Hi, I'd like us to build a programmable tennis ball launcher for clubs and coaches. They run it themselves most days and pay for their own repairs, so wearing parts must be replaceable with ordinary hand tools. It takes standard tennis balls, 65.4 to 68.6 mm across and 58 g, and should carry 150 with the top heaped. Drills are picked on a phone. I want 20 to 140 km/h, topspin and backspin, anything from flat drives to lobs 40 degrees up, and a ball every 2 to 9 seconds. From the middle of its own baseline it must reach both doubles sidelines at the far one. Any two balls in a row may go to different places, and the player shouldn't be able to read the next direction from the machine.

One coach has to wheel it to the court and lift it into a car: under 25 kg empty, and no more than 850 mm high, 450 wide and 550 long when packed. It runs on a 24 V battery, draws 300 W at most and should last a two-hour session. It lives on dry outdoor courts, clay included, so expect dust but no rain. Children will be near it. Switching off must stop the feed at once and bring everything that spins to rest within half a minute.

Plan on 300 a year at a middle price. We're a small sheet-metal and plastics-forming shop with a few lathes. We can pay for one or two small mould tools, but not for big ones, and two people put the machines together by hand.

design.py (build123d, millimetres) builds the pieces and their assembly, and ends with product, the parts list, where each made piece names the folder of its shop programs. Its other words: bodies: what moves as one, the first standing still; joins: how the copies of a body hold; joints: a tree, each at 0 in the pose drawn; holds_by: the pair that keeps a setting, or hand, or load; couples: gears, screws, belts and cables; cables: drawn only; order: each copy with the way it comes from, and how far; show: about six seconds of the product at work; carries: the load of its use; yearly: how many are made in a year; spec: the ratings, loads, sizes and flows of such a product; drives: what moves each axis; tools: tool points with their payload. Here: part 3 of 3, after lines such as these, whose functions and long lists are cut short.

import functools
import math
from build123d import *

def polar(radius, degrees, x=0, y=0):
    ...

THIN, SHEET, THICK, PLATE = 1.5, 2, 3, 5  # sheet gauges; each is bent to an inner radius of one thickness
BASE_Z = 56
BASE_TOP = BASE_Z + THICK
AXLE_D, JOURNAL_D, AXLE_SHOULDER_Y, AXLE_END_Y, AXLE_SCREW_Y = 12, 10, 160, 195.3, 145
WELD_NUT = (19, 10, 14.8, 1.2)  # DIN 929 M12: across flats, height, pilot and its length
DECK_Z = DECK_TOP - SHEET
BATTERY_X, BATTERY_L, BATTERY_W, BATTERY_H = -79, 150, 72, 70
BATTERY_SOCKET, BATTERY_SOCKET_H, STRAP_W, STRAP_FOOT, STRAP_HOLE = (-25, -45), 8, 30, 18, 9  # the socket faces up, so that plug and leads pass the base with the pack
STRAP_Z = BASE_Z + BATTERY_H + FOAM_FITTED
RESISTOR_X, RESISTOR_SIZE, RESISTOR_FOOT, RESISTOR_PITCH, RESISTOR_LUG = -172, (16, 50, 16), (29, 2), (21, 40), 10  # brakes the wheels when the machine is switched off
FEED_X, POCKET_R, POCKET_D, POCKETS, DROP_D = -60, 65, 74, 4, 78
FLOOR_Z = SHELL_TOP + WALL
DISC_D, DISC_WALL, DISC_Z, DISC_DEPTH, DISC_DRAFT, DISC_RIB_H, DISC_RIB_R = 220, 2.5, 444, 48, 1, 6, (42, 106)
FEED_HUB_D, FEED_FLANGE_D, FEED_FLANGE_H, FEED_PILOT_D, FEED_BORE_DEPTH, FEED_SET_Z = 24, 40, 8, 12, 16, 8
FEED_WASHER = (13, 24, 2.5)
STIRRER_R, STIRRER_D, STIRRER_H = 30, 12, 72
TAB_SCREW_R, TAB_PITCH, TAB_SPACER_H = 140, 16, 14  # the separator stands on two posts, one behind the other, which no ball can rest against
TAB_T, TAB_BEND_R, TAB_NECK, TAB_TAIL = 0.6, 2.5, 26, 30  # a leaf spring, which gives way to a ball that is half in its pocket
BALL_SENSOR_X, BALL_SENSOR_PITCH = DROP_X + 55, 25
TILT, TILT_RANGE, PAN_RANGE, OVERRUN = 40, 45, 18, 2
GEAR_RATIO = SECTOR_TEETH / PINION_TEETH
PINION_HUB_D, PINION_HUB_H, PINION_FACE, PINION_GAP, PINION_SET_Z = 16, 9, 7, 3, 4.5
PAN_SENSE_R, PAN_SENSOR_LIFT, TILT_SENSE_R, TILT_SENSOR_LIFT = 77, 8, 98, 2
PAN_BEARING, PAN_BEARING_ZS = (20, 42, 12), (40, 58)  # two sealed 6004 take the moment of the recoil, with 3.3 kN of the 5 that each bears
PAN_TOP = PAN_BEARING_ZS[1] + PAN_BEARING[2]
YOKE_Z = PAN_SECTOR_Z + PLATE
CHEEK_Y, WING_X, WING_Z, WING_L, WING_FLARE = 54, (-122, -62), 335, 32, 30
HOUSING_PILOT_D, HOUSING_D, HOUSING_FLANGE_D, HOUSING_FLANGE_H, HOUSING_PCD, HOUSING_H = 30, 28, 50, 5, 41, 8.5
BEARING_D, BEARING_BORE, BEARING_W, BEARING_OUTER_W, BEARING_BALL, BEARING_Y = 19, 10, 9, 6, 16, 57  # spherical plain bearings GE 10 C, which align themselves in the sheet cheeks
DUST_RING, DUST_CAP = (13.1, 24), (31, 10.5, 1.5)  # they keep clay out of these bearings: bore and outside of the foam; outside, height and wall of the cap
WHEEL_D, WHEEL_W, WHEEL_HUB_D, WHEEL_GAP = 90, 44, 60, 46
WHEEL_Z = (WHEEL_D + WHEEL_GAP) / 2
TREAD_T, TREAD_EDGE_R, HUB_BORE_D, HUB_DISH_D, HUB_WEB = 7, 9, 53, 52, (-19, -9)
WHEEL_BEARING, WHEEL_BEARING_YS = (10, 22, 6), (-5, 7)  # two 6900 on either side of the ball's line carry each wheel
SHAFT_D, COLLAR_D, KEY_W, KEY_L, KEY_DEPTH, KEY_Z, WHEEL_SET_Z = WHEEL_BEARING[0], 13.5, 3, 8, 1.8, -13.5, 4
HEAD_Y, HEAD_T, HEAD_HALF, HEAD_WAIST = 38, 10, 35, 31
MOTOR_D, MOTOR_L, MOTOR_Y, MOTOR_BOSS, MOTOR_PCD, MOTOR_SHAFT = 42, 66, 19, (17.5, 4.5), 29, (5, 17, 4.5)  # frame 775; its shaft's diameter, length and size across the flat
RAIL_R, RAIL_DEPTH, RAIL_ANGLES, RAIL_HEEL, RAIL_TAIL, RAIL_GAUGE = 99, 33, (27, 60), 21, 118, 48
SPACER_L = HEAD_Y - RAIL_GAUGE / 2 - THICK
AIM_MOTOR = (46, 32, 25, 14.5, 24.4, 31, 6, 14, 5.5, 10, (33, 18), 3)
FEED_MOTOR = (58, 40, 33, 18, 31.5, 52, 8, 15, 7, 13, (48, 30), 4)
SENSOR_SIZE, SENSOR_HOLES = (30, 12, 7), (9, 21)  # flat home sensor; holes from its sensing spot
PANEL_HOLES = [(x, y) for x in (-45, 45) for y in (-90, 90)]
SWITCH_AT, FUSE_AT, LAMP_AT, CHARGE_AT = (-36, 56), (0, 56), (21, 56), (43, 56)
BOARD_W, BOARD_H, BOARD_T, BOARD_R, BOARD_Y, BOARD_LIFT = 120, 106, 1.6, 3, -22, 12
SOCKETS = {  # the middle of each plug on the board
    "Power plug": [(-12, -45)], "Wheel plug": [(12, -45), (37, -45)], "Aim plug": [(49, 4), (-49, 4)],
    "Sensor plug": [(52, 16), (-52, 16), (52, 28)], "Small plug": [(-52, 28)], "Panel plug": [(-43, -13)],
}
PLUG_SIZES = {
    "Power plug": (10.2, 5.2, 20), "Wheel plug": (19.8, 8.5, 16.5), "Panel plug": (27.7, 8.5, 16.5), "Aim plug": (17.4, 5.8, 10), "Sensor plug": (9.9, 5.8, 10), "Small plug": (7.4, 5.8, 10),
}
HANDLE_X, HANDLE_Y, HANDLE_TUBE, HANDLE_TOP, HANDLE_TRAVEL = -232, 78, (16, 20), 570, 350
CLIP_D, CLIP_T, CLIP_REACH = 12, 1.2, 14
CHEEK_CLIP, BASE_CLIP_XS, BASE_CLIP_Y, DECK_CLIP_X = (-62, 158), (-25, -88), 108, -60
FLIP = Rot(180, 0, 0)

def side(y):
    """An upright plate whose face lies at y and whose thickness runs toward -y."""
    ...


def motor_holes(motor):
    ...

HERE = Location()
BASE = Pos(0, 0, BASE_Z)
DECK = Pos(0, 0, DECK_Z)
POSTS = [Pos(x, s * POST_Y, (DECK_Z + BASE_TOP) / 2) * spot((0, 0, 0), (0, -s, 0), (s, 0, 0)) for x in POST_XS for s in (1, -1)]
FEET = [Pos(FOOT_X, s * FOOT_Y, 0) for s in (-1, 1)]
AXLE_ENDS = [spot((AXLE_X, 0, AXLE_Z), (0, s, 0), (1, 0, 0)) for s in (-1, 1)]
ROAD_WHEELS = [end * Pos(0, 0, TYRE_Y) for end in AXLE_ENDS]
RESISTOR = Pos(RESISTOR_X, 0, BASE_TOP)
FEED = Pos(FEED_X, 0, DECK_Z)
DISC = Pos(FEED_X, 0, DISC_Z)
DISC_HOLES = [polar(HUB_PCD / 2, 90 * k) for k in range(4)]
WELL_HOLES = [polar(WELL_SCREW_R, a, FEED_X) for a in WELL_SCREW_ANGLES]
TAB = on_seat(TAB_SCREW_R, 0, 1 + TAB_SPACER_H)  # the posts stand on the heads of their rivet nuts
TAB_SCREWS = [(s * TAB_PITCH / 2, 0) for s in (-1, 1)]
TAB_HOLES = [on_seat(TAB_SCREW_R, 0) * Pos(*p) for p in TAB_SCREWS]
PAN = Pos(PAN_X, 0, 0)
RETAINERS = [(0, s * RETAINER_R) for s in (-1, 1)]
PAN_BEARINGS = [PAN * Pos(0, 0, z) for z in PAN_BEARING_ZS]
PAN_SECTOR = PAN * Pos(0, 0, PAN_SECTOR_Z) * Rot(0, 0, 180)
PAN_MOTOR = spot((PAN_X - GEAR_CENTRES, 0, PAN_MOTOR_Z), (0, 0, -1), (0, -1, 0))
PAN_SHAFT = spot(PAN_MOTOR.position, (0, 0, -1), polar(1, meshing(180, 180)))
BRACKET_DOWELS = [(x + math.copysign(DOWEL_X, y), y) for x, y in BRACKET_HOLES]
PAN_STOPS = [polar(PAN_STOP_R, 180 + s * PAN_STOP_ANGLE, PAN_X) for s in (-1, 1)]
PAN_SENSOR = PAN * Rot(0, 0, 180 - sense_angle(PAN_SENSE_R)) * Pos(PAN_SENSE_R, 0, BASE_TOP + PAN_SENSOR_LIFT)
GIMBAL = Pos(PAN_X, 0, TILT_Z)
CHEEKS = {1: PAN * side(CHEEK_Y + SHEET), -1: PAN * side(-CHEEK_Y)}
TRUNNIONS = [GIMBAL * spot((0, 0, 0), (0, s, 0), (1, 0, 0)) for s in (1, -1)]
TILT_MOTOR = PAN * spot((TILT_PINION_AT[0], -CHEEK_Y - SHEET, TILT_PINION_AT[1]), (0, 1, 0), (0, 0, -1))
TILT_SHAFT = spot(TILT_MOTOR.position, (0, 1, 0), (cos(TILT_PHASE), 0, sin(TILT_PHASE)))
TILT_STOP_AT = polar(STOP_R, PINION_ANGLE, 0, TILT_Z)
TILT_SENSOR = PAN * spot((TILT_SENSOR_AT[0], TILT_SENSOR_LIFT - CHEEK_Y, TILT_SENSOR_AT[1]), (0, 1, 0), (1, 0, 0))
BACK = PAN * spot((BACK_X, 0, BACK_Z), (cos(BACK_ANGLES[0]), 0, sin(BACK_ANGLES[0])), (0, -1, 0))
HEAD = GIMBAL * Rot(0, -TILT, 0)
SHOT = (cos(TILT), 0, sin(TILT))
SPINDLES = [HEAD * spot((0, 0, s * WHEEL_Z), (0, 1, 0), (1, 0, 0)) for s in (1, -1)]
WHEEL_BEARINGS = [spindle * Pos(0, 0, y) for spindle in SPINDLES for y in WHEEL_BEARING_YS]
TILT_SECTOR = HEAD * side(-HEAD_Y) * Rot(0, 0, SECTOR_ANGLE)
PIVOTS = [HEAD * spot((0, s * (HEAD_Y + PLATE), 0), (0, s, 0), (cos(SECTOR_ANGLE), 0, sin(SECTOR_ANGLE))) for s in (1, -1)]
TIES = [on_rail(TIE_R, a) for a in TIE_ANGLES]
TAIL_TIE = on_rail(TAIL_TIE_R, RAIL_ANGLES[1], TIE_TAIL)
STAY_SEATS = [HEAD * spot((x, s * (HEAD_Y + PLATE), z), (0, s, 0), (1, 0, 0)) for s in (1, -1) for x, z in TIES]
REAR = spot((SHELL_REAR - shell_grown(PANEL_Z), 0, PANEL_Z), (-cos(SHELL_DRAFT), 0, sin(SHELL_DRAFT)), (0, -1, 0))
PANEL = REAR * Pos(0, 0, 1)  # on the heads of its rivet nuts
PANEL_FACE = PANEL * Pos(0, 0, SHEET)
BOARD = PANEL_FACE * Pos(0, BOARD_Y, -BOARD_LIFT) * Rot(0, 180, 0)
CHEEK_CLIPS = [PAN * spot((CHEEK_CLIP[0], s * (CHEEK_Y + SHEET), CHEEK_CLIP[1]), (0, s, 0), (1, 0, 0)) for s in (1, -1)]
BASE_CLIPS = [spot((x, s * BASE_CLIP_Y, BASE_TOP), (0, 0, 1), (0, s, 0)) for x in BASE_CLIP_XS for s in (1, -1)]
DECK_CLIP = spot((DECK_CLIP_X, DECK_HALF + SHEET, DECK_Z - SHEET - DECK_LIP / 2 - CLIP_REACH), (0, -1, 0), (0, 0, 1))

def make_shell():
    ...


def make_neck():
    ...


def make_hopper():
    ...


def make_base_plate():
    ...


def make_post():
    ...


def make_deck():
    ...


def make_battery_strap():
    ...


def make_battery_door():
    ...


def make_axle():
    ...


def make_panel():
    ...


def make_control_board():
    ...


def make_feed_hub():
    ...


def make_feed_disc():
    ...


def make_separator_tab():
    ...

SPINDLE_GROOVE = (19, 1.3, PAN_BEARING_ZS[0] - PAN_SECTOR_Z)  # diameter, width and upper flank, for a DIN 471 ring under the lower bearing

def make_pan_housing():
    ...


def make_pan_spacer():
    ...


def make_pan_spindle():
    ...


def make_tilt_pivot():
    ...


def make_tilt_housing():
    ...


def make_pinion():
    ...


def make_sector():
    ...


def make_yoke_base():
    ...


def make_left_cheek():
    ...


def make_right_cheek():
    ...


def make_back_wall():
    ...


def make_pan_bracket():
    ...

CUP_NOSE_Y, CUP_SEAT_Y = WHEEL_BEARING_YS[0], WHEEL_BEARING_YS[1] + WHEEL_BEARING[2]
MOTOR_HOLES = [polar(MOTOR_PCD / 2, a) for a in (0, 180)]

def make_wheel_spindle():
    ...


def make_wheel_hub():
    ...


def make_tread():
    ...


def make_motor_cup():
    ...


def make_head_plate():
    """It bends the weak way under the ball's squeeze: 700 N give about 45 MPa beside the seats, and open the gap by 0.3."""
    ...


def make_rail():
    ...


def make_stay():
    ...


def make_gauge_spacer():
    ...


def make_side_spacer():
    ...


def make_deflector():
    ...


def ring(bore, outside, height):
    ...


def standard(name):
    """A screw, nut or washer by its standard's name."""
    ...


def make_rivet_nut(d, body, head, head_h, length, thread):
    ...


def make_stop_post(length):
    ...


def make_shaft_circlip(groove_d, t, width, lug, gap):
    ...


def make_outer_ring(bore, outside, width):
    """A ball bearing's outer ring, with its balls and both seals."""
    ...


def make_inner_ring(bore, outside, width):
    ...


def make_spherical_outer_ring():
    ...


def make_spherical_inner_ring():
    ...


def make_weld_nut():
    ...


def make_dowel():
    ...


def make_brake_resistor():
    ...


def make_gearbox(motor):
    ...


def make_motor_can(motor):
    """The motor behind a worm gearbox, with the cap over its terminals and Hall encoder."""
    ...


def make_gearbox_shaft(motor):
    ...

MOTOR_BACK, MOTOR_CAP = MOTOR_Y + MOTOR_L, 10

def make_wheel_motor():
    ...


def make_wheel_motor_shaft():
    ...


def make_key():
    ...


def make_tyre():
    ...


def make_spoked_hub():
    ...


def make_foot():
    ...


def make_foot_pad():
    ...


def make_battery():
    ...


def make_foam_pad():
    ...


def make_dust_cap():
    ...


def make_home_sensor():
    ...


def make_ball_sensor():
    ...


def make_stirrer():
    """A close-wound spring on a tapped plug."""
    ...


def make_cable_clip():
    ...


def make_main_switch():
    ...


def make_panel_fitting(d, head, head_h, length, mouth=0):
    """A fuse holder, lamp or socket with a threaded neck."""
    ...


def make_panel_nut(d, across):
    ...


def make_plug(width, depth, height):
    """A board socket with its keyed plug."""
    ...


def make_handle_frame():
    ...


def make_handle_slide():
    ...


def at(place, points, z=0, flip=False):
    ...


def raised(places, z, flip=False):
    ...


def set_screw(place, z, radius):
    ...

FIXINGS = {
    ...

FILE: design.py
    "Feed set screw": ("disc", "ISO4026 M5x8", set_screw(FEED, SHEET + FEED_SET_Z, 11)),
    "Disc screw": ("disc", "ISO7380 M4x10", at(DISC, DISC_HOLES, DISC_WALL)),
    "Stirrer screw": ("disc", "ISO7380 M5x10", at(DISC, [polar(STIRRER_R, 180 / POCKETS)], flip=True)),
}


def fixings(name):
    _, kind, places = FIXINGS[name]
    return placed(standard(kind), places)


def placed(piece, places):
    return [place * piece for place in places]


def plugs(name):
    return placed(make_plug(*PLUG_SIZES[name]), at(BOARD, SOCKETS[name], BOARD_T))


if __name__ == "__main__":
    assembly = Compound(children=[
        HERE * make_shell(),  # Shell-1
        HERE * make_neck(),  # Neck-1
        HERE * make_hopper(),  # Hopper-1
        BASE * make_base_plate(),  # Base plate-1
        *placed(make_post(), POSTS),  # Post
        DECK * make_deck(),  # Deck-1
        AXLE_ENDS[1] * make_axle(),  # Axle-1
        *placed(ring(10, 16, 1), raised(AXLE_ENDS, AXLE_SHOULDER_Y)),  # Wheel shim
        *placed(make_tyre(), ROAD_WHEELS),  # Tyre
        *placed(make_spoked_hub(), ROAD_WHEELS),  # Spoked hub
        *placed(ring(10.1, 22, 34), raised(ROAD_WHEELS, -17)),  # Wheel bush
        *placed(make_foot(), FEET),  # Foot
        *placed(make_foot_pad(), FEET),  # Foot pad
        *placed(make_weld_nut(), raised(FEET, BASE_TOP)),  # Foot nut
        RESISTOR * make_brake_resistor(),  # Brake resistor-1
        Pos(BATTERY_X, 0, BASE_Z) * make_battery(),  # Battery-1
        Pos(BATTERY_X, 0, STRAP_Z) * make_battery_strap(),  # Battery strap-1
        Pos(BATTERY_X, 0, STRAP_Z) * make_foam_pad(),  # Foam pad-1
        BASE * Pos(0, 0, -SHEET) * make_battery_door(),  # Battery door-1
        *placed(make_cable_clip(), [*BASE_CLIPS, DECK_CLIP, *CHEEK_CLIPS]),  # Cable clip
        HERE * make_handle_frame(),  # Handle frame-1
        HERE * make_handle_slide(),  # Handle slide-1
        PANEL * make_panel(),  # Panel-1
        *placed(make_rivet_nut(4, 5.9, 9, 1, 10, 4.5), at(REAR, PANEL_HOLES)),  # Panel rivet nut
        PANEL_FACE * Pos(*SWITCH_AT) * make_main_switch(),  # Main switch-1
        PANEL_FACE * Pos(*FUSE_AT) * make_panel_fitting(12, 15, 9, 30),  # Fuse holder-1
        PANEL_FACE * Pos(*FUSE_AT) * make_panel_nut(12, 15),  # Fuse holder nut-1
        PANEL_FACE * Pos(*LAMP_AT) * make_panel_fitting(8, 10, 2.5, 18),  # Lamp-1
        PANEL_FACE * Pos(*LAMP_AT) * make_panel_nut(8, 10),  # Lamp nut-1
        PANEL_FACE * Pos(*CHARGE_AT) * make_panel_fitting(12, 13.8, 2, 18, 6.3),  # Charge socket-1
        PANEL_FACE * Pos(*CHARGE_AT) * make_panel_nut(12, 14),  # Charge socket nut-1
        BOARD * make_control_board(),  # Control board-1
        *plugs("Power plug"),  # Power plug
        *plugs("Wheel plug"),  # Wheel plug
        *plugs("Panel plug"),  # Panel plug
        *plugs("Aim plug"),  # Aim plug
        *plugs("Sensor plug"),  # Sensor plug
        *plugs("Small plug"),  # Small plug
        FEED * make_gearbox(FEED_MOTOR),  # Feed gearbox-1
        FEED * make_motor_can(FEED_MOTOR),  # Feed motor-1
        FEED * make_gearbox_shaft(FEED_MOTOR),  # Feed shaft-1
        FEED * Pos(0, 0, SHEET) * ring(*FEED_WASHER),  # Feed thrust washer-1
        FEED * Pos(0, 0, SHEET) * make_feed_hub(),  # Feed hub-1
        DISC * make_feed_disc(),  # Feed disc-1
        DISC * Pos(*polar(STIRRER_R, 180 / POCKETS), DISC_WALL) * make_stirrer(),  # Stirrer-1
        TAB * make_separator_tab(),  # Separator tab-1
        *placed(make_rivet_nut(5, 6.9, 10, 1, 14.5, 5.5), TAB_HOLES),  # Hopper rivet nut
        *placed(ring(5.3, 10, TAB_SPACER_H), raised(TAB_HOLES, 1)),  # Hopper spacer
        *placed(ring(5.3, 15, 1), at(HERE, WELL_HOLES, FLOOR_Z) + at(TAB, TAB_SCREWS, TAB_T)),  # Hopper washer
        DECK * Pos(BALL_SENSOR_X, 0) * make_ball_sensor(),  # Ball sensor-1
        PAN * Pos(0, 0, BASE_TOP) * make_pan_housing(),  # Pan housing-1
        *placed(make_outer_ring(*PAN_BEARING), PAN_BEARINGS),  # Pan bearing outer ring
        *placed(make_inner_ring(*PAN_BEARING), PAN_BEARINGS),  # Pan bearing inner ring
        PAN_BEARINGS[0] * Pos(0, 0, PAN_BEARING[2]) * make_pan_spacer(),  # Pan spacer-1
        *placed(ring(5.3, 15, 1), at(PAN, RETAINERS, PAN_TOP)),  # Retainer washer
        PAN_SECTOR * make_pan_spindle(),  # Pan spindle-1
        PAN_SECTOR * Pos(0, 0, SPINDLE_GROOVE[2] - 1.2) * make_shaft_circlip(19, 1.2, 2.6, 4, 3.6),  # Spindle circlip-1
        *placed(make_sector(), [PAN_SECTOR, TILT_SECTOR]),  # Sector
        PAN_MOTOR * Pos(0, 0, SHEET) * FLIP * Rot(0, 0, 90) * make_pan_bracket(),  # Pan bracket-1
        *placed(make_dowel(), at(BASE, BRACKET_DOWELS)),  # Dowel
        *placed(make_gearbox(AIM_MOTOR), [PAN_MOTOR, TILT_MOTOR]),  # Aim gearbox
        *placed(make_motor_can(AIM_MOTOR), [PAN_MOTOR, TILT_MOTOR]),  # Aim motor
        *placed(make_gearbox_shaft(AIM_MOTOR), [PAN_SHAFT, TILT_SHAFT]),  # Aim shaft
        *placed(make_pinion(), raised([PAN_SHAFT, TILT_SHAFT], PINION_GAP)),  # Pinion
        *placed(make_stop_post(20), at(BASE, PAN_STOPS, THICK)),  # Pan stop
        *placed(make_home_sensor(), [PAN_SENSOR, TILT_SENSOR]),  # Home sensor
        *placed(ring(3.2, 7, PAN_SENSOR_LIFT), at(PAN_SENSOR, [(x, 0) for x in SENSOR_HOLES], -PAN_SENSOR_LIFT)),  # Sensor spacer
        *placed(ring(3.2, 7, TILT_SENSOR_LIFT), at(TILT_SENSOR, [(x, 0) for x in SENSOR_HOLES], -TILT_SENSOR_LIFT)),  # Tilt sensor spacer
        PAN * Pos(0, 0, YOKE_Z) * make_yoke_base(),  # Yoke base-1
        CHEEKS[1] * make_left_cheek(),  # Left cheek-1
        CHEEKS[-1] * make_right_cheek(),  # Right cheek-1
        BACK * make_back_wall(),  # Back wall-1
        CHEEKS[-1] * Pos(*TILT_STOP_AT) * FLIP * make_stop_post(15),  # Tilt stop-1
        *placed(make_tilt_housing(), raised(TRUNNIONS, CHEEK_Y + SHEET)),  # Tilt housing
        *placed(make_spherical_outer_ring(), raised(TRUNNIONS, BEARING_Y)),  # Bearing outer ring
        *placed(make_spherical_inner_ring(), raised(TRUNNIONS, BEARING_Y)),  # Bearing inner ring
        *placed(make_shaft_circlip(9.6, 1, 1.8, 3.3, 2.4), raised(TRUNNIONS, BEARING_Y + BEARING_W)),  # Pivot circlip
        *placed(ring(*DUST_RING, CHEEK_Y - HEAD_Y - HEAD_T), raised(TRUNNIONS, HEAD_Y + HEAD_T)),  # Dust ring
        *placed(make_dust_cap(), raised(TRUNNIONS, CHEEK_Y + SHEET + HOUSING_FLANGE_H)),  # Dust cap
        *placed(make_tilt_pivot(), PIVOTS),  # Tilt pivot
        HEAD * side(HEAD_Y + HEAD_T) * make_head_plate(),  # Head plate-1
        HEAD * side(HEAD_Y + HEAD_T + THIN) * Pos(0, WHEEL_Z) * make_deflector(),  # Deflector-1
        *placed(make_rail(), [HEAD * side(y) for y in (RAIL_GAUGE / 2 + THICK, -RAIL_GAUGE / 2)]),  # Rail
        HEAD * side(RAIL_GAUGE / 2) * Pos(*TAIL_TIE) * make_gauge_spacer(),  # Gauge spacer-1
        *placed(make_stay(), at(HEAD * side(0), TIES)),  # Stay
        *placed(ring(5.3, 15, 1), STAY_SEATS),  # Stay washer
        *placed(make_side_spacer(), [p for y in (HEAD_Y, SPACER_L - HEAD_Y) for p in at(HEAD * side(y), TIES)]),  # Side spacer
        *placed(make_motor_cup(), SPINDLES),  # Motor cup
        *placed(make_wheel_motor(), SPINDLES),  # Wheel motor
        *placed(make_wheel_motor_shaft(), SPINDLES),  # Wheel motor shaft
        *placed(make_wheel_spindle(), SPINDLES),  # Wheel spindle
        *placed(make_outer_ring(*WHEEL_BEARING), WHEEL_BEARINGS),  # Wheel bearing outer ring
        *placed(make_inner_ring(*WHEEL_BEARING), WHEEL_BEARINGS),  # Wheel bearing inner ring
        *placed(ring(SHAFT_D + 0.1, 14, CUP_NOSE_Y - HUB_WEB[1]), raised(SPINDLES, HUB_WEB[1])),  # Wheel spacer
        *placed(make_key(), [p * Pos(SHAFT_D / 2 - KEY_DEPTH, 0, KEY_Z) * Rot(0, 90, 0) for p in SPINDLES]),  # Key
        *placed(make_wheel_hub(), SPINDLES),  # Wheel hub
        *placed(make_tread(), SPINDLES),  # Tread
        *placed(ring(4.3, 12, 1), raised(SPINDLES, HUB_WEB[0], True)),  # Wheel washer
        *fixings("Lock nut"),  # Lock nut
        *fixings("Axle screw"),  # Axle screw
        *fixings("Axle washer"),  # Axle washer
        *fixings("Axle end screw"),  # Axle end screw
        *fixings("Post foot nut"),  # Post foot nut
        *fixings("Post head nut"),  # Post head nut
        *fixings("Post screw"),  # Post screw
        *fixings("Deck screw"),  # Deck screw
        *fixings("Deck nut"),  # Deck nut
        *fixings("Pan housing screw"),  # Pan housing screw
        *fixings("Retainer screw"),  # Retainer screw
        *fixings("Resistor screw"),  # Resistor screw
        *fixings("Pan stop screw"),  # Pan stop screw
        *fixings("Pan sensor screw"),  # Pan sensor screw
        *fixings("Bracket nut"),  # Bracket nut
        *fixings("Bracket screw"),  # Bracket screw
        *fixings("Pan motor screw"),  # Pan motor screw
        *fixings("Strap nut"),  # Strap nut
        *fixings("Strap screw"),  # Strap screw
        *fixings("Door nut"),  # Door nut
        *fixings("Door screw"),  # Door screw
        *fixings("Base clip nut"),  # Base clip nut
        *fixings("Base clip screw"),  # Base clip screw
        *fixings("Deck clip nut"),  # Deck clip nut
        *fixings("Deck clip screw"),  # Deck clip screw
        *fixings("Feed motor screw"),  # Feed motor screw
        *fixings("Ball sensor nut"),  # Ball sensor nut
        *fixings("Ball sensor screw"),  # Ball sensor screw
        *fixings("Rim nut"),  # Rim nut
        *fixings("Rim screw"),  # Rim screw
        *fixings("Well screw"),  # Well screw
        *fixings("Hopper screw"),  # Hopper screw
        *fixings("Panel screw"),  # Panel screw
        *fixings("Board standoff"),  # Board standoff
        *fixings("Board screw"),  # Board screw
        *fixings("Handle screw"),  # Handle screw
        *fixings("Spindle screw"),  # Spindle screw
        *fixings("Sector screw"),  # Sector screw
        *fixings("Yoke nut"),  # Yoke nut
        *fixings("Left cheek screw"),  # Left cheek screw
        *fixings("Right cheek screw"),  # Right cheek screw
        *fixings("Left housing screw"),  # Left housing screw
        *fixings("Right housing screw"),  # Right housing screw
        *fixings("Back wall nut"),  # Back wall nut
        *fixings("Back wall screw"),  # Back wall screw
        *fixings("Tilt motor screw"),  # Tilt motor screw
        *fixings("Tilt stop screw"),  # Tilt stop screw
        *fixings("Tilt sensor nut"),  # Tilt sensor nut
        *fixings("Tilt sensor screw"),  # Tilt sensor screw
        *fixings("Cheek clip nut"),  # Cheek clip nut
        *fixings("Cheek clip screw"),  # Cheek clip screw
        *fixings("Left pivot screw"),  # Left pivot screw
        *fixings("Right pivot screw"),  # Right pivot screw
        *fixings("Motor washer"),  # Motor washer
        *fixings("Upper motor screw"),  # Upper motor screw
        *fixings("Lower motor screw"),  # Lower motor screw
        *fixings("Cup washer"),  # Cup washer
        *fixings("Cup screw"),  # Cup screw
        *fixings("Tie bolt"),  # Tie bolt
        *fixings("Rail screw"),  # Rail screw
        *fixings("Rail nut"),  # Rail nut
        *fixings("Upper wheel screw"),  # Upper wheel screw
        *fixings("Lower wheel screw"),  # Lower wheel screw
        *fixings("Upper set screw"),  # Upper set screw
        *fixings("Lower set screw"),  # Lower set screw
        *fixings("Pan set screw"),  # Pan set screw
        *fixings("Tilt set screw"),  # Tilt set screw
        *fixings("Feed set screw"),  # Feed set screw
        *fixings("Disc screw"),  # Disc screw
        *fixings("Stirrer screw"),  # Stirrer screw
    ])


# ---------------------------------------------------------------- product

LEFT, RIGHT, ABOVE, BELOW, FRONT, BEHIND = (0, 1, 0), (0, -1, 0), (0, 0, 1), (0, 0, -1), (1, 0, 0), (-1, 0, 0)


def point(place, *xyz):
    return [round(v, 4) for v in (place * Pos(*xyz) if xyz else place).position]


def heading(place, *xyz):
    return [round(v, 6) for v in (place * Pos(*(xyz or ABOVE))).position - place.position]


def copies(name, count=None):
    return [f"{name}-{k + 1}" for k in range(count or len(FIXINGS[name][2]))]


def made(folder, material, finish, **more):
    return {"folder": folder, "material": material, "finish": finish, **more}


def bought(name, material, finish, grams, **more):
    return {"bought": name, "material": material, "finish": finish, "grams": grams, **more}


def thread(d, pitch, start, end, points=((0, 0),), male=False):
    return [{"male": male, "d": d, "pitch": pitch, "from": [*p, start], "to": [*p, end]} for p in points]


def put(names, way=ABOVE, travel=80):
    return {"put": [names] if isinstance(names, str) else names, "from": list(way), "travel": travel}


def fit(name, *numbers, travel=30):
    """The steps that put in a fixing's copies, those that point the same way together."""
    ways = {}
    for k, place in enumerate(FIXINGS[name][2], 1):
        if k in numbers or not numbers:
            ways.setdefault(tuple(heading(place)), []).append(f"{name}-{k}")
    return [put(names, way, travel) for way, names in ways.items()]


def group(name, first, *steps):
    return {"group": name, "steps": [{"put": [first] if isinstance(first, str) else first}, *steps]}


def back(way):
    return [-v for v in way]


def foot_steps(k):
    return [group(f"foot {k}", [f"Foot-{k}", f"Foot pad-{k}"], put(f"Lock nut-{k}")), put(f"@foot {k}", BELOW)]


def road_wheel_steps(k, way):
    return [put(f"Wheel shim-{k}", way), put([f"Tyre-{k}", f"Spoked hub-{k}", f"Wheel bush-{k}"], way), *fit("Axle washer", k), *fit("Axle end screw", k)]


def aim_steps(k, motor, screws, set_screw):
    """A worm gearmotor on its plate, and the pinion on its shaft."""
    return [put([f"Aim gearbox-{k}", f"Aim motor-{k}", f"Aim shaft-{k}"], back(heading(motor))), *fit(screws), put(f"Pinion-{k}", heading(motor)), *fit(set_screw)]


def ball_bearing(name, k):
    return [f"{name} bearing outer ring-{k}", f"{name} bearing inner ring-{k}"]


def launch_wheel_steps(k, which):
    return [
        group(f"wheel {k}", f"Wheel hub-{k}", {"put": [f"Tread-{k}"], "in_place": "poured"}),  # it is injected round the hub in its mould
        group(f"arbor {k}", f"Wheel spindle-{k}", put(ball_bearing("Wheel", 2 * k - 1), RIGHT), put(ball_bearing("Wheel", 2 * k), LEFT)),
        group(f"spindle {k}", f"Motor cup-{k}", put(f"@arbor {k}", RIGHT), put([f"Wheel motor-{k}", f"Wheel motor shaft-{k}"], LEFT), *fit(f"{which} set screw"),
              *fit("Motor washer", 2 * k - 1, 2 * k), *fit(f"{which} motor screw", travel=40), put(f"Wheel spacer-{k}", RIGHT), put(f"Key-{k}", SHOT, 40),
              put(f"@wheel {k}", RIGHT), put(f"Wheel washer-{k}", RIGHT), *fit(f"{which} wheel screw")),
        put(f"@spindle {k}", RIGHT, 140),
    ]


def bearing_steps(k, way, which):
    """A tilt bearing in its housing, on a cheek."""
    return [put(f"Tilt housing-{k}", way), *fit(f"{which} housing screw"), put([f"Bearing outer ring-{k}", f"Bearing inner ring-{k}"], way), put(f"Dust ring-{k}", back(way))]


def plug_end(name, k=0, x=0):
    """Where a cable leaves its plug on the board."""
    u, v = SOCKETS[name][k]
    return ["frame", point(BOARD, u + x, v, BOARD_T + PLUG_SIZES[name][2]), heading(BOARD)]


def via(body, place, xyz, way):
    return [body, point(place, *xyz), heading(place, *way)]


def on_frame(xyz, way):
    return ["frame", list(xyz), list(way)]


def in_clip(body, clip, way, x=0, z=0):
    """The way through a cable clip, off its middle by x and z."""
    return [body, point(clip, x, 0, CLIP_D / 2 + CLIP_T + z), list(way)]


def cable(d, finish, *through):
    return {"d": d, "finish": finish, "through": list(through)}


def backward(through):
    body, xyz, way = through
    return [body, xyz, back(way)]


def to_base(s, plug, x, z, lane, top):
    """From a plug of the board through the rear base clip. The loop on the way lets the panel come out by 150."""
    _, (_, y, height), _ = plug
    return [plug, on_frame((lane, y + s * 22, height + 8), (0, s * 0.85, 0.5)), on_frame((lane, s * 104, top), (0, s, 0)), on_frame((lane, s * 132, top - 45), BELOW),
            on_frame((lane + 2, s * (BASE_CLIP_Y + x + 4), 112), (0.1, -s * 0.2, -1)), in_clip("frame", BASE_CLIPS[2 if s > 0 else 3], FRONT, x, z)]


def to_cheek(s, x):
    """The bow between the front base clip and the cheek's, which takes up the pan."""
    return on_frame((42 + x, s * (BASE_CLIP_Y - 4 + 2 * x), 98), (0.45, -s * 0.35, 0.8))


def cap_end(body, place, motor):
    """Where the lead leaves a worm gearmotor."""
    length, _, height, end, _, can, *_ = motor
    return via(body, place, (end - length - can - 10, 0, -height / 2), FRONT)


def sensor_end(body, place):
    return via(body, place, (SENSOR_SIZE[0] - 5, 0, SENSOR_SIZE[2] / 2), BEHIND)


def pack_lead(offset):
    """From the battery's socket through a loop that lets the pack come down below the base, or the panel come out."""
    x, y, top = BATTERY_X + BATTERY_SOCKET[0], BATTERY_SOCKET[1] + offset, BASE_Z + BATTERY_H + BATTERY_SOCKET_H
    return [on_frame((x, y, top), ABOVE), on_frame((x - 16, y, top + 18), BEHIND), on_frame((x - 32, y, top), BELOW), on_frame((x - 32, y, 96), BELOW), on_frame((x - 48, y, 80), BEHIND),
            on_frame((x - 64, y, 96), ABOVE)]


def switch_tab(x, pole, way=BELOW):
    """A tab of the main switch: x is 10 for on, 0 for the common and -10 for off; pole 1 is the wheels', pole 2 the rest's."""
    return via("frame", PANEL_FACE, (SWITCH_AT[0] + x, SWITCH_AT[1] + (-5.5 if pole == 1 else 5.5), -26), way)


def resistor_lug(s):
    return via("frame", RESISTOR, (0, s * (RESISTOR_SIZE[1] / 2 + RESISTOR_LUG), RESISTOR_SIZE[2] / 2), (0, s, 0))


STEEL, BLACK_COAT, BLACK_OXIDE, GLOSS = "steel DC01", "black paint", "#1e1e20 anodised", "black plastic"
ALUMINIUM, FREE_STEEL = "aluminium 6061-T6", "free-cutting steel 11SMnPb30"
AIM_UNIT, FEED_UNIT = "worm gear motor 24 V 30 rpm, 0.5 N m, 46 x 32, shaft 6 mm, with Hall encoder", "worm gear motor 24 V 10 rpm, 3.5 N m, 58 x 40, shaft 8 mm, with terminal cap and lead"
WHEEL_UNIT = "brushed DC motor, frame 775, 24 V 5.5 A, 0.1 N m at 9000 rpm, 42 x 66, 5 mm shaft with flat, with Hall speed sensor"
TILT_UNIT = "spherical plain bearing GE 10 C, 10 x 19 x 9, steel on PTFE, maintenance-free"
ROAD_UNIT, FOOT_UNIT, HANDLE_UNIT = "trolley wheel 128 x 32, plain bore 10", "levelling foot M12, 70 across, with rubber pad", "telescopic trolley handle, 350 stroke, self-locking by spring pins, with release button"
FUSE_UNIT, LAMP_UNIT, CHARGE_UNIT = "panel fuse holder 5 x 20, 16 A, with 12.5 A slow-blow fuse", "red LED panel lamp 24 V, M8 neck, with leads", "DC panel socket 5.5 x 2.1, M12 x 1, 5 A"

AIM_TORQUE, AIM_SPEED = round(0.5 * GEAR_RATIO * 0.9, 2), round(30 * 6 / GEAR_RATIO)  # at the joint, with 90 % for the spur stage
CLINCHED = {
    "Post foot nut": [post for post in copies("Post", 4) for _ in range(2)], "Post head nut": copies("Post", 4), "Deck nut": ["Deck-1"] * 6, "Bracket nut": ["Pan bracket-1"] * 2,
    "Back wall nut": ["Back wall-1"] * 4, "Board standoff": ["Panel-1"] * 4, "Rim nut": ["Base plate-1"] * 7, "Door nut": ["Base plate-1"] * 4, "Base clip nut": ["Base plate-1"] * 4,
    "Strap nut": ["Battery strap-1"] * 2, "Deck clip nut": ["Deck-1"], "Ball sensor nut": ["Deck-1"] * 2, "Yoke nut": ["Yoke base-1"] * 6, "Tilt sensor nut": ["Right cheek-1"] * 2,
    "Cheek clip nut": ["Left cheek-1", "Right cheek-1"],
}
LOCKED = {  # screws that turn or shake, and what they are set into
    "Upper wheel screw": ["Wheel spindle-1"], "Lower wheel screw": ["Wheel spindle-2"], "Upper motor screw": ["Wheel motor-1"] * 2, "Lower motor screw": ["Wheel motor-2"] * 2,
    "Pan set screw": ["Pinion-1"], "Tilt set screw": ["Pinion-2"], "Feed set screw": ["Feed hub-1"], "Disc screw": ["Feed hub-1"] * 4, "Stirrer screw": ["Stirrer-1"], "Axle end screw": ["Axle-1"] * 2,
    "Left pivot screw": ["Tilt pivot-1"] * 3, "Right pivot screw": ["Tilt pivot-2"] * 3, "Tie bolt": copies("Stay", 2) * 2, "Spindle screw": ["Pan spindle-1"] * 3,
    "Cup screw": ["Motor cup-1"] * 4 + ["Motor cup-2"] * 4, "Left housing screw": ["Tilt housing-1"] * 3, "Right housing screw": ["Tilt housing-2"] * 3, "Sector screw": ["Sector-1"],
    "Pan housing screw": ["Pan housing-1"] * 4, "Pan motor screw": ["Aim gearbox-1"] * 4, "Tilt motor screw": ["Aim gearbox-2"] * 4, "Feed motor screw": ["Feed gearbox-1"] * 4,
    "Pan stop screw": copies("Pan stop", 2), "Tilt stop screw": ["Tilt stop-1"], "Left cheek screw": copies("Yoke nut")[:3], "Right cheek screw": copies("Yoke nut")[3:],
    "Back wall screw": copies("Back wall nut"), "Axle screw": ["Axle-1"] * 2, "Upper set screw": ["Wheel spindle-1"], "Lower set screw": ["Wheel spindle-2"], "Retainer screw": ["Pan housing-1"] * 2,
}
PLUGS = [copy for name, places in SOCKETS.items() for copy in copies(name, len(places))]
BODIES = {
    "frame": ["Base plate-1"],
    "yoke": ["Yoke base-1", "Pan spindle-1", "Spindle circlip-1", "Sector-1", "Left cheek-1", "Right cheek-1", "Back wall-1", "Tilt stop-1", "Aim gearbox-2", "Aim motor-2", "Home sensor-2",
             "Cable clip-6", "Cable clip-7", *[copy for name in ("Pan bearing inner ring", "Tilt housing", "Bearing outer ring", "Dust ring", "Dust cap", "Tilt sensor spacer") for copy in copies(name, 2)]],
    "head": ["Head plate-1", "Deflector-1", "Sector-2", "Gauge spacer-1", *[copy for name in ("Side spacer", "Stay washer", "Wheel bearing outer ring") for copy in copies(name, 4)],
             *[copy for name in ("Tilt pivot", "Bearing inner ring", "Pivot circlip", "Stay", "Rail", "Motor cup", "Wheel motor") for copy in copies(name, 2)]],
    **{body: [*[f"{name}-{k}" for name in ("Wheel hub", "Tread", "Wheel spindle", "Wheel spacer", "Wheel motor shaft", "Key", "Wheel washer")], *copies("Wheel bearing inner ring", 2 * k)[-2:]]
       for k, body in ((1, "upper wheel"), (2, "lower wheel"))},
    "pan pinion": ["Pinion-1", "Aim shaft-1"],
    "tilt pinion": ["Pinion-2", "Aim shaft-2"],
    "disc": ["Feed disc-1", "Feed hub-1", "Feed shaft-1", "Stirrer-1"],
    **{body: [f"{name}-{k}" for name in ("Tyre", "Spoked hub", "Wheel bush")] for k, body in ((1, "right road wheel"), (2, "left road wheel"))},
    "handle": ["Handle slide-1"],
}

product = {
    "name": "Programmable tennis ball launcher",
    "yearly": 300,
    "pieces": {
        "Shell": made("shell", "ABS", GLOSS),
        "Neck": made("neck", "ABS", GLOSS),
        "Hopper": made("hopper", "ABS", GLOSS),
        "Base plate": made("base_plate", "mild steel S235", BLACK_COAT),
        "Post": made("post", STEEL, BLACK_COAT),
        "Deck": made("deck", STEEL, BLACK_COAT),
        "Battery strap": made("battery_strap", STEEL, BLACK_COAT),
        "Battery door": made("battery_door", "aluminium 5052-H32", BLACK_COAT),
        "Axle": made("axle", FREE_STEEL, "zinc steel"),
        "Panel": made("panel", "aluminium 5052-H32", BLACK_COAT),
        "Control board": made("control_board", "FR4", "green plastic"),
        "Feed hub": made("feed_hub", ALUMINIUM, "aluminium"),
        "Feed disc": made("feed_disc", "ABS", GLOSS),
        "Separator tab": made("separator_tab", "stainless spring steel 301", "stainless steel", flexible=True),
        "Pan housing": made("pan_housing", ALUMINIUM, "aluminium"),
        "Pan spacer": made("pan_spacer", ALUMINIUM, "aluminium"),
        "Pan spindle": made("pan_spindle", FREE_STEEL, "blackened steel"),
        "Pan bracket": made("pan_bracket", STEEL, BLACK_COAT),
        "Sector": made("sector", "mild steel S235", "blackened steel"),
        "Pinion": made("pinion", "brass C360", "brass"),
        "Yoke base": made("yoke_base", "mild steel S235", BLACK_COAT),
        "Left cheek": made("left_cheek", STEEL, BLACK_COAT),
        "Right cheek": made("right_cheek", STEEL, BLACK_COAT),
        "Back wall": made("back_wall", STEEL, BLACK_COAT),
        "Tilt housing": made("tilt_housing", ALUMINIUM, "aluminium"),
        "Tilt pivot": made("tilt_pivot", FREE_STEEL, "blackened steel"),
        "Head plate": made("head_plate", ALUMINIUM, BLACK_OXIDE),
        "Deflector": made("deflector", STEEL, BLACK_COAT),
        "Rail": made("rail", STEEL, BLACK_COAT),
        "Stay": made("stay", FREE_STEEL, "blackened steel"),
        "Gauge spacer": made("gauge_spacer", ALUMINIUM, BLACK_OXIDE),
        "Side spacer": made("side_spacer", ALUMINIUM, BLACK_OXIDE),
        "Motor cup": made("motor_cup", ALUMINIUM, BLACK_OXIDE),
        "Wheel spindle": made("wheel_spindle", "alloy steel 42CrMo4", "blackened steel"),
        "Wheel hub": made("wheel_hub", ALUMINIUM, "dark grey anodised aluminium"),
        "Tread": made("tread", "TPU", "#e0c010 plastic"),
        "Tyre": bought(ROAD_UNIT, "rubber", "black rubber", 190),
        "Spoked hub": bought(ROAD_UNIT, "PP", "white plastic", 90),
        "Wheel bush": bought(ROAD_UNIT, "PA6", "black plastic", 12),
        "Wheel shim": bought("shim ring 10 x 16 x 1, steel, DIN 988", "steel", "bright steel", 1),
        "Foot": bought(FOOT_UNIT, "steel", "chrome", 170, threads=thread(12, 1.75, 82, 39, male=True)),
        "Foot pad": bought(FOOT_UNIT, "rubber", "#e8621c rubber", 35),
        "Foot nut": bought("hexagon weld nut DIN 929 M12, plain steel", "steel", BLACK_COAT, 14, threads=thread(12, 1.75, WELD_NUT[1], -WELD_NUT[3])),
        "Battery": bought("lithium-ion battery pack 24 V 10 Ah, 18650 cells, with protection board, thermistor and 20 A fuse", "ABS", "dark blue plastic", 1500),
        "Brake resistor": bought("aluminium-housed power resistor 1.5 ohm 50 W", "aluminium", "gold anodised aluminium", 32),
        "Foam pad": bought("self-adhesive EPDM foam strip 24 x 6, 100 long", "foam", "black rubber", 2),
        "Cable clip": bought("nylon P-clip 12 mm, 10 wide, M4, black", "PA6", "black plastic", 0.95, flexible=True),
        "Handle frame": bought(HANDLE_UNIT, "aluminium", BLACK_COAT, 480),
        "Handle slide": bought(HANDLE_UNIT, "aluminium", BLACK_COAT, 290),
        "Panel rivet nut": bought("blind rivet nut M4, flat head, sheet 0.5-3, steel", "zinc steel", "zinc steel", 1.4, threads=thread(4, 0.7, -5.5, -10)),
        "Hopper rivet nut": bought("blind rivet nut M5, flat head, sheet 3-5.5, steel", "zinc steel", "zinc steel", 2.2, threads=thread(5, 0.8, -9, -14.5)),
        "Hopper spacer": bought("aluminium spacer 5.3 x 10 x 14", "aluminium", "aluminium", 2.1),
        **{name: bought("large or penny washer ISO7093 M5, 15 x 1", "steel", "zinc steel", 1.2) for name in ("Hopper washer", "Retainer washer", "Stay washer")},
        "Wheel spacer": bought("steel spacer ring 10 x 14 x 4", "steel", "bright steel", 2.3),
        "Wheel washer": bought("large or penny washer ISO7093 M4, 12 x 1", "steel", "zinc steel", 0.8),
        "Main switch": bought("rectangular rocker switch 31 x 25, cut-out 28.5 x 22, 2-pole changeover, 20 A", "PA6", "black plastic", 16),
        "Fuse holder": bought(FUSE_UNIT, "PA6", "black plastic", 7, threads=thread(12, 1, 0, -14, male=True)),
        "Fuse holder nut": bought("panel nut M12 x 1, nylon", "PA6", "black plastic", 0.5, threads=thread(12, 1, -SHEET, -SHEET - 3)),
        "Lamp": bought(LAMP_UNIT, "brass", "red plastic", 4, threads=thread(8, 0.75, 0, -14, male=True)),
        "Lamp nut": bought("panel nut M8 x 0.75, brass", "brass", "nickel", 1, threads=thread(8, 0.75, -SHEET, -SHEET - 3)),
        "Charge socket": bought(CHARGE_UNIT, "brass", "nickel", 6, threads=thread(12, 1, 0, -14, male=True)),
        "Charge socket nut": bought("panel nut M12 x 1, brass", "brass", "nickel", 1.5, threads=thread(12, 1, -SHEET, -SHEET - 3)),
        "Power plug": bought("XT30 board connector with plug, 15 A", "PA6", "yellow plastic", 2),
        "Wheel plug": bought("JST VH 5-way board connector with plug, 10 A", "PA6", "white plastic", 3),
        "Panel plug": bought("JST VH 7-way board connector with plug, 10 A", "PA6", "white plastic", 4),
        "Aim plug": bought("JST XH 6-way board connector with plug, 3 A", "PA6", "white plastic", 1.2),
        "Sensor plug": bought("JST XH 3-way board connector with plug, 3 A", "PA6", "white plastic", 0.7),
        "Small plug": bought("JST XH 2-way board connector with plug, 3 A", "PA6", "white plastic", 0.5),
        "Feed gearbox": bought(FEED_UNIT, "zinc alloy", "zinc alloy", 230, threads=thread(4, 0.7, 0, -6, motor_holes(FEED_MOTOR))),
        "Feed motor": bought(FEED_UNIT, "steel", "nickel", 160),
        "Feed shaft": bought(FEED_UNIT, "steel", "steel", 18.7),
        "Feed thrust washer": bought("PTFE washer 13 x 24 x 2.5", "PTFE", "white plastic", 1.8),
        "Stirrer": bought("close-wound agitator spring 12 x 72 on an M5 plug", "stainless steel 304", "stainless steel", 22, threads=thread(5, 0.8, 0, 9)),
        "Ball sensor": bought("photoelectric sensor 24 V, NPN, 50 mm, with background suppression", "ABS", "black plastic", 15),
        "Home sensor": bought("flat inductive proximity sensor 24 V, NPN, 4 mm", "ABS", "orange plastic", 8),
        "Sensor spacer": bought("nylon spacer 3.2 x 7 x 8", "PA6", "white plastic", 0.3),
        "Tilt sensor spacer": bought("nylon spacer 3.2 x 7 x 2", "PA6", "white plastic", 0.07),
        "Pan bearing outer ring": {"bought": "BEARING 6004"},
        "Pan bearing inner ring": {"bought": "BEARING 6004"},
        "Dowel": {"bought": "ISO2338 4x8"},
        "Spindle circlip": bought("shaft circlip DIN 471 20 x 1.2, groove 19 x 1.3", "spring steel", "blackened steel", 1.3),
        "Pivot circlip": bought("shaft circlip DIN 471 10 x 1, groove 9.6 x 1.1", "spring steel", "blackened steel", 0.43),
        "Dust ring": bought("self-adhesive soft PU foam ring 13 x 24 x 8", "foam", "black rubber", 0.4),  # drawn as fitted, pressed to 6
        "Dust cap": bought("push-on rubber end cap for 28 mm tube, 10.5 high", "rubber", "black rubber", 3),
        "Bearing outer ring": bought(TILT_UNIT, "bearing steel 100Cr6", "ground steel", 4.2),
        "Bearing inner ring": bought(TILT_UNIT, "bearing steel 100Cr6", "chrome", 7.2),
        "Wheel bearing outer ring": {"bought": "BEARING 6900"},
        "Wheel bearing inner ring": {"bought": "BEARING 6900"},
        "Aim gearbox": bought(AIM_UNIT, "zinc alloy", "zinc alloy", 95, threads=thread(3, 0.5, 0, -5, motor_holes(AIM_MOTOR))),
        "Aim motor": bought(AIM_UNIT, "steel", "nickel", 58),
        "Aim shaft": bought(AIM_UNIT, "steel", "steel", 8.6),
        "Pan stop": bought("hexagon standoff M4 x 20, female-female, 7 across flats, brass", "brass", "brass", 5.6, threads=thread(4, 0.7, 0, 20)),
        "Tilt stop": bought("hexagon standoff M4 x 15, female-female, 7 across flats, brass", "brass", "brass", 4.2, threads=thread(4, 0.7, 0, 15)),
        "Wheel motor": bought(WHEEL_UNIT, "steel", BLACK_COAT, 330, threads=thread(4, 0.7, MOTOR_Y, MOTOR_Y + 6.5, MOTOR_HOLES)),
        "Wheel motor shaft": bought(WHEEL_UNIT, "steel", "steel", 12.3),
        "Key": bought("parallel key DIN6885 A 3 x 3 x 8, steel C45", "steel C45", "bright steel", 0.52),
        **{name: {"bought": kind, "finish": "zinc steel"} for name, (_, kind, _) in FIXINGS.items()},
        **{name: {"bought": FIXINGS[name][1], "finish": "blackened steel"} for name in ("Axle end screw", "Axle washer", "Left pivot screw", "Cup screw", "Cup washer")},
    },
    "bodies": {body: names + [copy for name, (on, *_) in FIXINGS.items() if on == body for copy in copies(name)] for body, names in BODIES.items()},
    "joins": [
        *[[nut, sheet, "press"] for name, sheets in CLINCHED.items() for nut, sheet in zip(copies(name), sheets)],  # they are clinched before the sheets are coated, not at assembly
        *[[nut, "Shell-1", "crimp"] for nut in copies("Panel rivet nut", 4)],  # rivet nuts are drawn as sold; set, they bulge behind the wall
        *[[nut, "Neck-1", "crimp"] for nut in copies("Hopper rivet nut", 2)],
        ["Neck-1", "Hopper-1", "glue"],  # solvent cement on the cone, so that no screw head stands in the balls' way
        *[[nut, "Base plate-1", "weld"] for nut in copies("Foot nut", 2)],  # projection welds
        *[[plug, "Control board-1", "solder"] for plug in PLUGS],  # each is a soldered socket with the lead's plug latched in it
        ["Main switch-1", "Panel-1", "snap"],
        *[[screw, host, "glue"] for name, hosts in LOCKED.items() for screw, host in zip(copies(name), hosts)],  # thread locker, which a key undoes
        ["Foam pad-1", "Battery strap-1", "glue"],
        *[[dowel, "Base plate-1", "press"] for dowel in copies("Dowel", 2)],
        *[[f"Wheel bearing inner ring-{k}", f"Wheel spindle-{(k + 1) // 2}", "press"] for k in range(1, 5)],
        *[[inner, "Pan spindle-1", "press"] for inner in copies("Pan bearing inner ring", 2)],
        ["Spindle circlip-1", "Pan spindle-1", "snap"],
        *[[f"{a}-{k}", f"{b}-{k}", how] for k in (1, 2) for a, b, how in (
            ("Tread", "Wheel hub", "overmould"), ("Bearing outer ring", "Tilt housing", "press"), ("Pivot circlip", "Tilt pivot", "snap"),
            ("Dust ring", "Tilt housing", "glue"), ("Dust cap", "Tilt housing", "press"))],  # the cap comes off by hand
    ],
    "joints": [  # two settings are clamped and stand as drawn: each foot by its lock nut under the welded nut, and the lower motor cup in its slots for a gap of 34 to 54
        {"name": "feed", "type": "hinge", "on": "frame", "moves": "disc", "at": point(DISC), "axis": ABOVE},
        {"name": "pan", "type": "hinge", "on": "frame", "moves": "yoke", "at": point(PAN_BEARINGS[1]), "axis": ABOVE, "range": [-PAN_RANGE, PAN_RANGE]},
        {"name": "tilt", "type": "hinge", "on": "yoke", "moves": "head", "at": point(GIMBAL), "axis": RIGHT, "range": [-TILT, TILT_RANGE - TILT]},
        {"name": "upper wheel", "type": "hinge", "on": "head", "moves": "upper wheel", "at": point(SPINDLES[0]), "axis": RIGHT},
        {"name": "lower wheel", "type": "hinge", "on": "head", "moves": "lower wheel", "at": point(SPINDLES[1]), "axis": LEFT},
        {"name": "pan pinion", "type": "hinge", "on": "frame", "moves": "pan pinion", "at": point(PAN_MOTOR), "axis": ABOVE},
        {"name": "tilt pinion", "type": "hinge", "on": "yoke", "moves": "tilt pinion", "at": point(TILT_MOTOR), "axis": RIGHT},
        {"name": "right road wheel", "type": "hinge", "on": "frame", "moves": "right road wheel", "at": point(ROAD_WHEELS[0]), "axis": LEFT},
        {"name": "left road wheel", "type": "hinge", "on": "frame", "moves": "left road wheel", "at": point(ROAD_WHEELS[1]), "axis": LEFT},
        {"name": "handle", "type": "slide", "on": "frame", "moves": "handle", "at": [HANDLE_X, 0, HANDLE_TOP], "axis": ABOVE, "range": [0, HANDLE_TRAVEL], "holds_by": ["Handle slide-1", "Handle frame-1"]},
    ],
    "couples": [
        {"follows": "pan pinion", "drive": "pan", "ratio": -GEAR_RATIO, "between": ["Pinion-1", "Sector-1"]},
        {"follows": "tilt pinion", "drive": "tilt", "ratio": -GEAR_RATIO, "between": ["Pinion-2", "Sector-2"]},
    ],
    "drives": [
        {"joint": "feed", "by": ["Feed gearbox-1", "Feed shaft-1"], "rated": 3.5, "peak": 7, "speed": 60},
        {"joint": "pan", "by": ["Aim gearbox-1", "Aim shaft-1"], "rated": AIM_TORQUE, "peak": 2 * AIM_TORQUE, "speed": AIM_SPEED},
        {"joint": "tilt", "by": ["Aim gearbox-2", "Aim shaft-2"], "rated": AIM_TORQUE, "peak": 2 * AIM_TORQUE, "speed": AIM_SPEED},
        {"joint": "upper wheel", "by": ["Wheel motor-1", "Wheel motor shaft-1"], "rated": 0.1, "peak": 0.14, "speed": 54000},
        {"joint": "lower wheel", "by": ["Wheel motor-2", "Wheel motor shaft-2"], "rated": 0.1, "peak": 0.14, "speed": 54000},
    ],
    "tools": [{"on": "Head plate-1", "at": point(GIMBAL), "payload_kg": 0.058}],
    # Electrics. The 24 V 10 Ah pack, which has a fuse of its own, feeds the wheels' rail +24V at J1 through the 12.5 A slow-blow fuse and pole 1 of the main switch (2.5 mm2; 12.3 A with
    # all motors at their rating). Pole 2, on the three-core cable from J9, joins the rail AUX to it (3.5 A at most): feed, pan, tilt, sensors and lamp, 12 V 1 A from U2 for the gate drivers,
    # and 3.3 V 1 A from U1 for the radio controller, the encoders and the speed sensors. The main switch is the stop: off, pole 2 parts the rails, so that the coasting wheels can feed
    # nothing, and pole 1 lays their rail on the brake resistor (10 A at first; they lose half their speed every 3 s).
    # The charger (2 A) comes in at J9, and reaches the pack through a 3 A fuse and a blocking diode on the board, and then the main fuse: no current can come out of the socket.
    # Upper and lower wheel motor (5.5 A, limited to 7.5 either way) with their Hall sensors: half bridges Q1 with Q4 and Q2 with Q5, by the five-core cables from J2 and J3.
    # They drive and brake: from 9000 to 4500 rpm in 1.5 s, the time between two balls. The controller caps what the whole machine draws at 300 W.
    # Pan and tilt motor (0.3 A, limited to 0.8) with their encoders: bridges U5 and U6, by the six-core cables from J4 and J5. Their worms hold them; there are no brakes.
    # Feed motor (0.6 A, limited to 1.5): bridge U7, from J10; its current is read back, and a jam reverses it. Pan home, tilt home and ball sensor: 24 V and an input each, from J6, J7 and J8.
    "cables": [  # the leads' plug at the pack and their terminals at switch and fuse aren't drawn
        cable(3.2, "red rubber", *pack_lead(-3), on_frame((-143, -44, 175), (0.2, 0.1, 1)), on_frame((-141, -8, 280), ABOVE), via("frame", PANEL_FACE, (*FUSE_AT, -30), ABOVE)),
        cable(3.2, "black rubber", *pack_lead(3), on_frame((-150, -28, 155), (0.2, 0.3, 1)), backward(plug_end("Power plug", x=-2.5))),
        cable(3.2, "red rubber", via("frame", PANEL_FACE, (FUSE_AT[0], FUSE_AT[1] + 5, -24), LEFT), via("frame", PANEL_FACE, (-10, 77, -42), (-0.4, 0, -0.9)),
              via("frame", PANEL_FACE, (-21, 63, -56), (-0.3, -1, 0)), switch_tab(10, 1, ABOVE)),
        cable(3.2, "red rubber", switch_tab(0, 1), on_frame((-146, 34, 272), BELOW), on_frame((-146, -4, 208), BELOW), backward(plug_end("Power plug", x=2.5))),
        cable(2.6, "red rubber", resistor_lug(1), on_frame((-178, 78, 88), (0, 0.7, 0.7)), on_frame((-184, 128, 200), ABOVE), on_frame((-176, 108, 312), (0.2, -0.8, 0.5)),
              on_frame((-156, 60, 304), (0, -1, -0.2)), switch_tab(-10, 1, ABOVE)),
        cable(2.6, "black rubber", resistor_lug(-1), on_frame((-178, -80, 84), (0, -0.7, 0.7)), on_frame((-182, -112, 150), ABOVE), on_frame((-170, -80, 190), (0.3, 1, 0)),
              on_frame((-153, -30, 185), LEFT), backward(plug_end("Power plug", x=-3.5))),
        cable(4, "black rubber", plug_end("Panel plug", x=8), on_frame((-148, -24, 234), (0.3, 0.55, 0.8)), on_frame((-137, 26, 288), (0, 0.5, 0.85)), switch_tab(0, 2, ABOVE)),
        cable(2.5, "black rubber", plug_end("Panel plug", x=-2), on_frame((-158, -42, 232), (0, 0.3, 1)), on_frame((-162, -23, 288), ABOVE), via("frame", PANEL_FACE, (*LAMP_AT, -18), ABOVE)),
        cable(4, "black rubber", plug_end("Panel plug", x=-10), on_frame((-152, -52, 236), ABOVE), on_frame((-155, -45, 284), ABOVE), via("frame", PANEL_FACE, (*CHARGE_AT, -18), ABOVE)),
        cable(3.5, "black rubber", plug_end("Small plug"), on_frame((-162, -68, 264), (0, -0.85, 0.5)), on_frame((-174, -128, 308), ABOVE), on_frame((-172, -96, 338), LEFT),
              on_frame((FEED_X - 99, -18, 331), LEFT), on_frame((FEED_X - 97, 0, DECK_Z - 30.3), ABOVE)),
        cable(3, "grey rubber", plug_end("Sensor plug", 2), on_frame((-163, 66, 268), (0, 0.7, 0.7)), on_frame((-171, 86, 278), (-0.3, 1, 0)), on_frame((-176, 104, 256), BELOW), on_frame((-174, 124, 234), LEFT),
              on_frame((-170, 144, 256), ABOVE), on_frame((-146, 126, 340), (0.7, -0.2, 0.7)), on_frame((-105, 126, 354), (1, 0.1, 0)), in_clip("frame", DECK_CLIP, FRONT),
              on_frame((-10, 112, 366), (1, -0.4, 0.1)), via("frame", DECK, (BALL_SENSOR_X, 16, -5), RIGHT)),
        cable(5, "black rubber", *to_base(1, plug_end("Wheel plug"), -2.6, 1.5, -144, 244), in_clip("frame", BASE_CLIPS[0], FRONT, -2.6, 1.5), to_cheek(1, -2.6), in_clip("yoke", CHEEK_CLIPS[0], ABOVE, -2.6),
              via("yoke", GIMBAL, (-58, 88, -20), (0.3, 0.9, 0.3)), via("head", HEAD, (-18, 122, 14), (0.8, 0, 0.6)), via("head", SPINDLES[0], (0, 16, MOTOR_BACK + 5), RIGHT)),
        cable(5, "black rubber", *to_base(1, plug_end("Wheel plug", 1), 2.6, 1.5, -151, 232), in_clip("frame", BASE_CLIPS[0], FRONT, 2.6, 1.5), to_cheek(1, 2.6), in_clip("yoke", CHEEK_CLIPS[0], ABOVE, 2.6),
              via("head", HEAD, (-25, MOTOR_BACK, -4), (0.8, 0.2, -0.5)), via("head", SPINDLES[1], (0, -16, MOTOR_BACK + 5), LEFT)),
        cable(4, "grey rubber", *to_base(1, plug_end("Aim plug"), -1.5, -3.2, -157, 258), on_frame((-58, 98, 63), (1, -0.2, 0)), on_frame((-30, 96, 88), (0.3, 0, 1)), cap_end("frame", PAN_MOTOR, AIM_MOTOR)),
        cable(3, "grey rubber", *to_base(1, plug_end("Sensor plug"), 2.3, -3.2, -163, 266), in_clip("frame", BASE_CLIPS[0], FRONT, 0, -3.2), sensor_end("frame", PAN_SENSOR)),
        cable(4, "grey rubber", *to_base(-1, plug_end("Aim plug", 1), 2.5, 0, -158, 254), in_clip("frame", BASE_CLIPS[1], FRONT, 2.5), to_cheek(-1, 2.5), in_clip("yoke", CHEEK_CLIPS[1], ABOVE),
              via("yoke", TILT_MOTOR, (-95, -20, -12), (0, 1, 0)), cap_end("yoke", TILT_MOTOR, AIM_MOTOR)),
        cable(3, "grey rubber", *to_base(-1, plug_end("Sensor plug", 1), -2.5, 0, -164, 264), in_clip("frame", BASE_CLIPS[1], FRONT, -2.5), via("yoke", TILT_SENSOR, (32, 0, -40), FRONT),
              via("yoke", TILT_SENSOR, (56, 0, -16), ABOVE), sensor_end("yoke", TILT_SENSOR)),
    ],
    "order": [
        {"put": ["Base plate-1"]}, put(copies("Foot nut", 2)), *fit("Rim nut"), *fit("Door nut"), *fit("Base clip nut"), put(copies("Dowel", 2)),
        *foot_steps(1), *foot_steps(2), put("Brake resistor-1"), *fit("Resistor screw"),
        put("Axle-1", RIGHT, 400), *fit("Axle screw"), *road_wheel_steps(1, RIGHT), *road_wheel_steps(2, LEFT),
        group("pan arbor", "Pan spindle-1", put(ball_bearing("Pan", 2), BELOW), put("Pan spacer-1", BELOW), put(ball_bearing("Pan", 1), BELOW), put("Spindle circlip-1", BELOW)),
        group("pan housing", "Pan housing-1", put("@pan arbor"), put(copies("Retainer washer", 2)), *fit("Retainer screw")),
        put("@pan housing"), *fit("Pan housing screw"),
        put(copies("Sensor spacer", 2)), put("Home sensor-1"), *fit("Pan sensor screw"), put(copies("Pan stop", 2)), *fit("Pan stop screw"),
        group("yoke base", "Yoke base-1", *fit("Yoke nut")),
        put("Sector-1"), put("@yoke base"), *fit("Spindle screw"), *fit("Sector screw"),
        group("pan drive", "Pan bracket-1", *fit("Bracket nut"), *aim_steps(1, PAN_MOTOR, "Pan motor screw", "Pan set screw")), put("@pan drive"), *fit("Bracket screw"),
        group("strap", "Battery strap-1", *fit("Strap nut", travel=10), put("Foam pad-1", BELOW)), put("@strap"), *fit("Strap screw"),
        group("left cheek", "Left cheek-1", *fit("Cheek clip nut", 1), *bearing_steps(1, LEFT, "Left")),
        group("head", "Head plate-1", put("Tilt pivot-1", LEFT), *fit("Left pivot screw"), put("Deflector-1", LEFT, 100), *launch_wheel_steps(1, "Upper"), *launch_wheel_steps(2, "Lower"),
              *fit("Cup washer"), *fit("Cup screw"),
              group("rails", "Rail-1", put([*copies("Stay", 2), "Gauge spacer-1"], RIGHT), put("Rail-2", RIGHT), *fit("Rail screw", travel=80), *fit("Rail nut"),
                    put(["Side spacer-1", "Side spacer-2"], LEFT), put(["Side spacer-3", "Side spacer-4"], RIGHT)), put("@rails", RIGHT, 120),
              group("tilt sector", "Sector-2", put("Tilt pivot-2", RIGHT), *fit("Right pivot screw")), put("@tilt sector", RIGHT),
              put(["Stay washer-1", "Stay washer-2"], LEFT), put(["Stay washer-3", "Stay washer-4"], RIGHT), *fit("Tie bolt"), put("@left cheek", LEFT), put("Pivot circlip-1", LEFT), put("Dust cap-1", LEFT)),
        put("@head", travel=300), *fit("Left cheek screw"),
        group("back wall", "Back wall-1", *fit("Back wall nut")), put("@back wall", BEHIND, 120), *fit("Back wall screw", 1, 3),
        group("right cheek", "Right cheek-1", *fit("Cheek clip nut", 2), *fit("Tilt sensor nut"), *bearing_steps(2, RIGHT, "Right"), *aim_steps(2, TILT_MOTOR, "Tilt motor screw", "Tilt set screw"),
              put("Tilt stop-1", LEFT), *fit("Tilt stop screw"), put(copies("Tilt sensor spacer", 2), LEFT), put("Home sensor-2", LEFT), *fit("Tilt sensor screw")),
        put("@right cheek", RIGHT, 140), *fit("Right cheek screw"), *fit("Back wall screw", 2, 4), put("Pivot circlip-2", RIGHT), put("Dust cap-2", RIGHT),
        put("Cable clip-6", LEFT), put("Cable clip-7", RIGHT), *fit("Cheek clip screw"), put(copies("Cable clip", 4)), *fit("Base clip screw"),  # the clips close round the leads once these are laid
        *[step for k in range(1, 5) for step in (group(f"post {k}", f"Post-{k}", *fit("Post foot nut", 2 * k - 1, 2 * k), *fit("Post head nut", k)), put(f"@post {k}", travel=340))], *fit("Post screw"),
        group("deck", "Deck-1", *fit("Deck nut"), *fit("Deck clip nut"), *fit("Ball sensor nut"), put(["Feed gearbox-1", "Feed motor-1", "Feed shaft-1"], BELOW), *fit("Feed motor screw"),
              put("Feed thrust washer-1"), put("Feed hub-1"), *fit("Feed set screw"), put("Ball sensor-1", BELOW), *fit("Ball sensor screw"), put("Cable clip-5", RIGHT), *fit("Deck clip screw")),
        put("@deck"), *fit("Deck screw"),
        group("shell", "Shell-1", put(copies("Panel rivet nut", 4), heading(REAR))), put("@shell", travel=400), *fit("Rim screw"),
        group("neck", "Neck-1", put(copies("Hopper rivet nut", 2), heading(TAB))),
        group("disc", "Feed disc-1", put("Stirrer-1"), *fit("Stirrer screw")),
        group("hopper", "Hopper-1", put("@neck", BELOW, 120)), put("@hopper", travel=120), put(copies("Hopper washer", 4)), *fit("Well screw"), put("@disc"), *fit("Disc screw"),
        put(copies("Hopper spacer", 2), heading(TAB)), put("Separator tab-1"), put(copies("Hopper washer", 6)[4:], heading(TAB)), *fit("Hopper screw", travel=40),
        group("board", "Control board-1", put(PLUGS, heading(BOARD))),
        group("panel", "Panel-1", put(copies("Board standoff", 4), heading(PANEL)), put(["Main switch-1", "Fuse holder-1", "Lamp-1", "Charge socket-1"], heading(PANEL)),
              put(["Fuse holder nut-1", "Lamp nut-1", "Charge socket nut-1"], heading(BOARD)), put("@board", heading(BOARD)), *fit("Board screw")),
        put(["Handle frame-1", "Handle slide-1"], BEHIND), *fit("Handle screw"),
        put("@panel", heading(PANEL), 100), *fit("Panel screw"),
        put("Battery-1", BELOW, 90), put("Battery door-1", BELOW), *fit("Door screw"),
    ],
    "show": [
        {"move": {"tilt": -28, "upper wheel": 720, "lower wheel": 720}, "seconds": 1.2},
        {"move": {"pan": 15, "feed": 90, "upper wheel": 2160, "lower wheel": 1800}, "seconds": 1.5, "steady": True},
        {"move": {"pan": -15, "tilt": -15, "feed": 180, "upper wheel": 3960, "lower wheel": 3240}, "seconds": 1.8, "steady": True},
        {"move": {"pan": 0, "tilt": 0, "feed": 270, "upper wheel": 5400, "lower wheel": 4320}, "seconds": 1.5, "steady": True},
    ],
    "carries": [{"on": ["Hopper-1"], "newtons": 85}],  # 150 balls, heaped
    "spec": {
        "size": [492, 400, 747], "grams": 19000, "volts": 24, "watts": 300,
        "loads": [
            *[{"on": f"Tread-{k}", "newtons": 700, "way": heading(HEAD, 0, 0, s), "at": point(HEAD, 0, 0, s * WHEEL_GAP / 2)} for k, s in ((1, 1), (2, -1))],  # the ball's squeeze
            {"on": "Head plate-1", "newtons": 370, "way": back(SHOT), "at": point(HEAD, 0, HEAD_Y, 0)},  # the recoil of a ball at 140 km/h, as the yoke springs under it
            {"on": "Handle frame-1", "newtons": 290, "way": ABOVE},  # lifted with a full hopper
        ],
    },
}
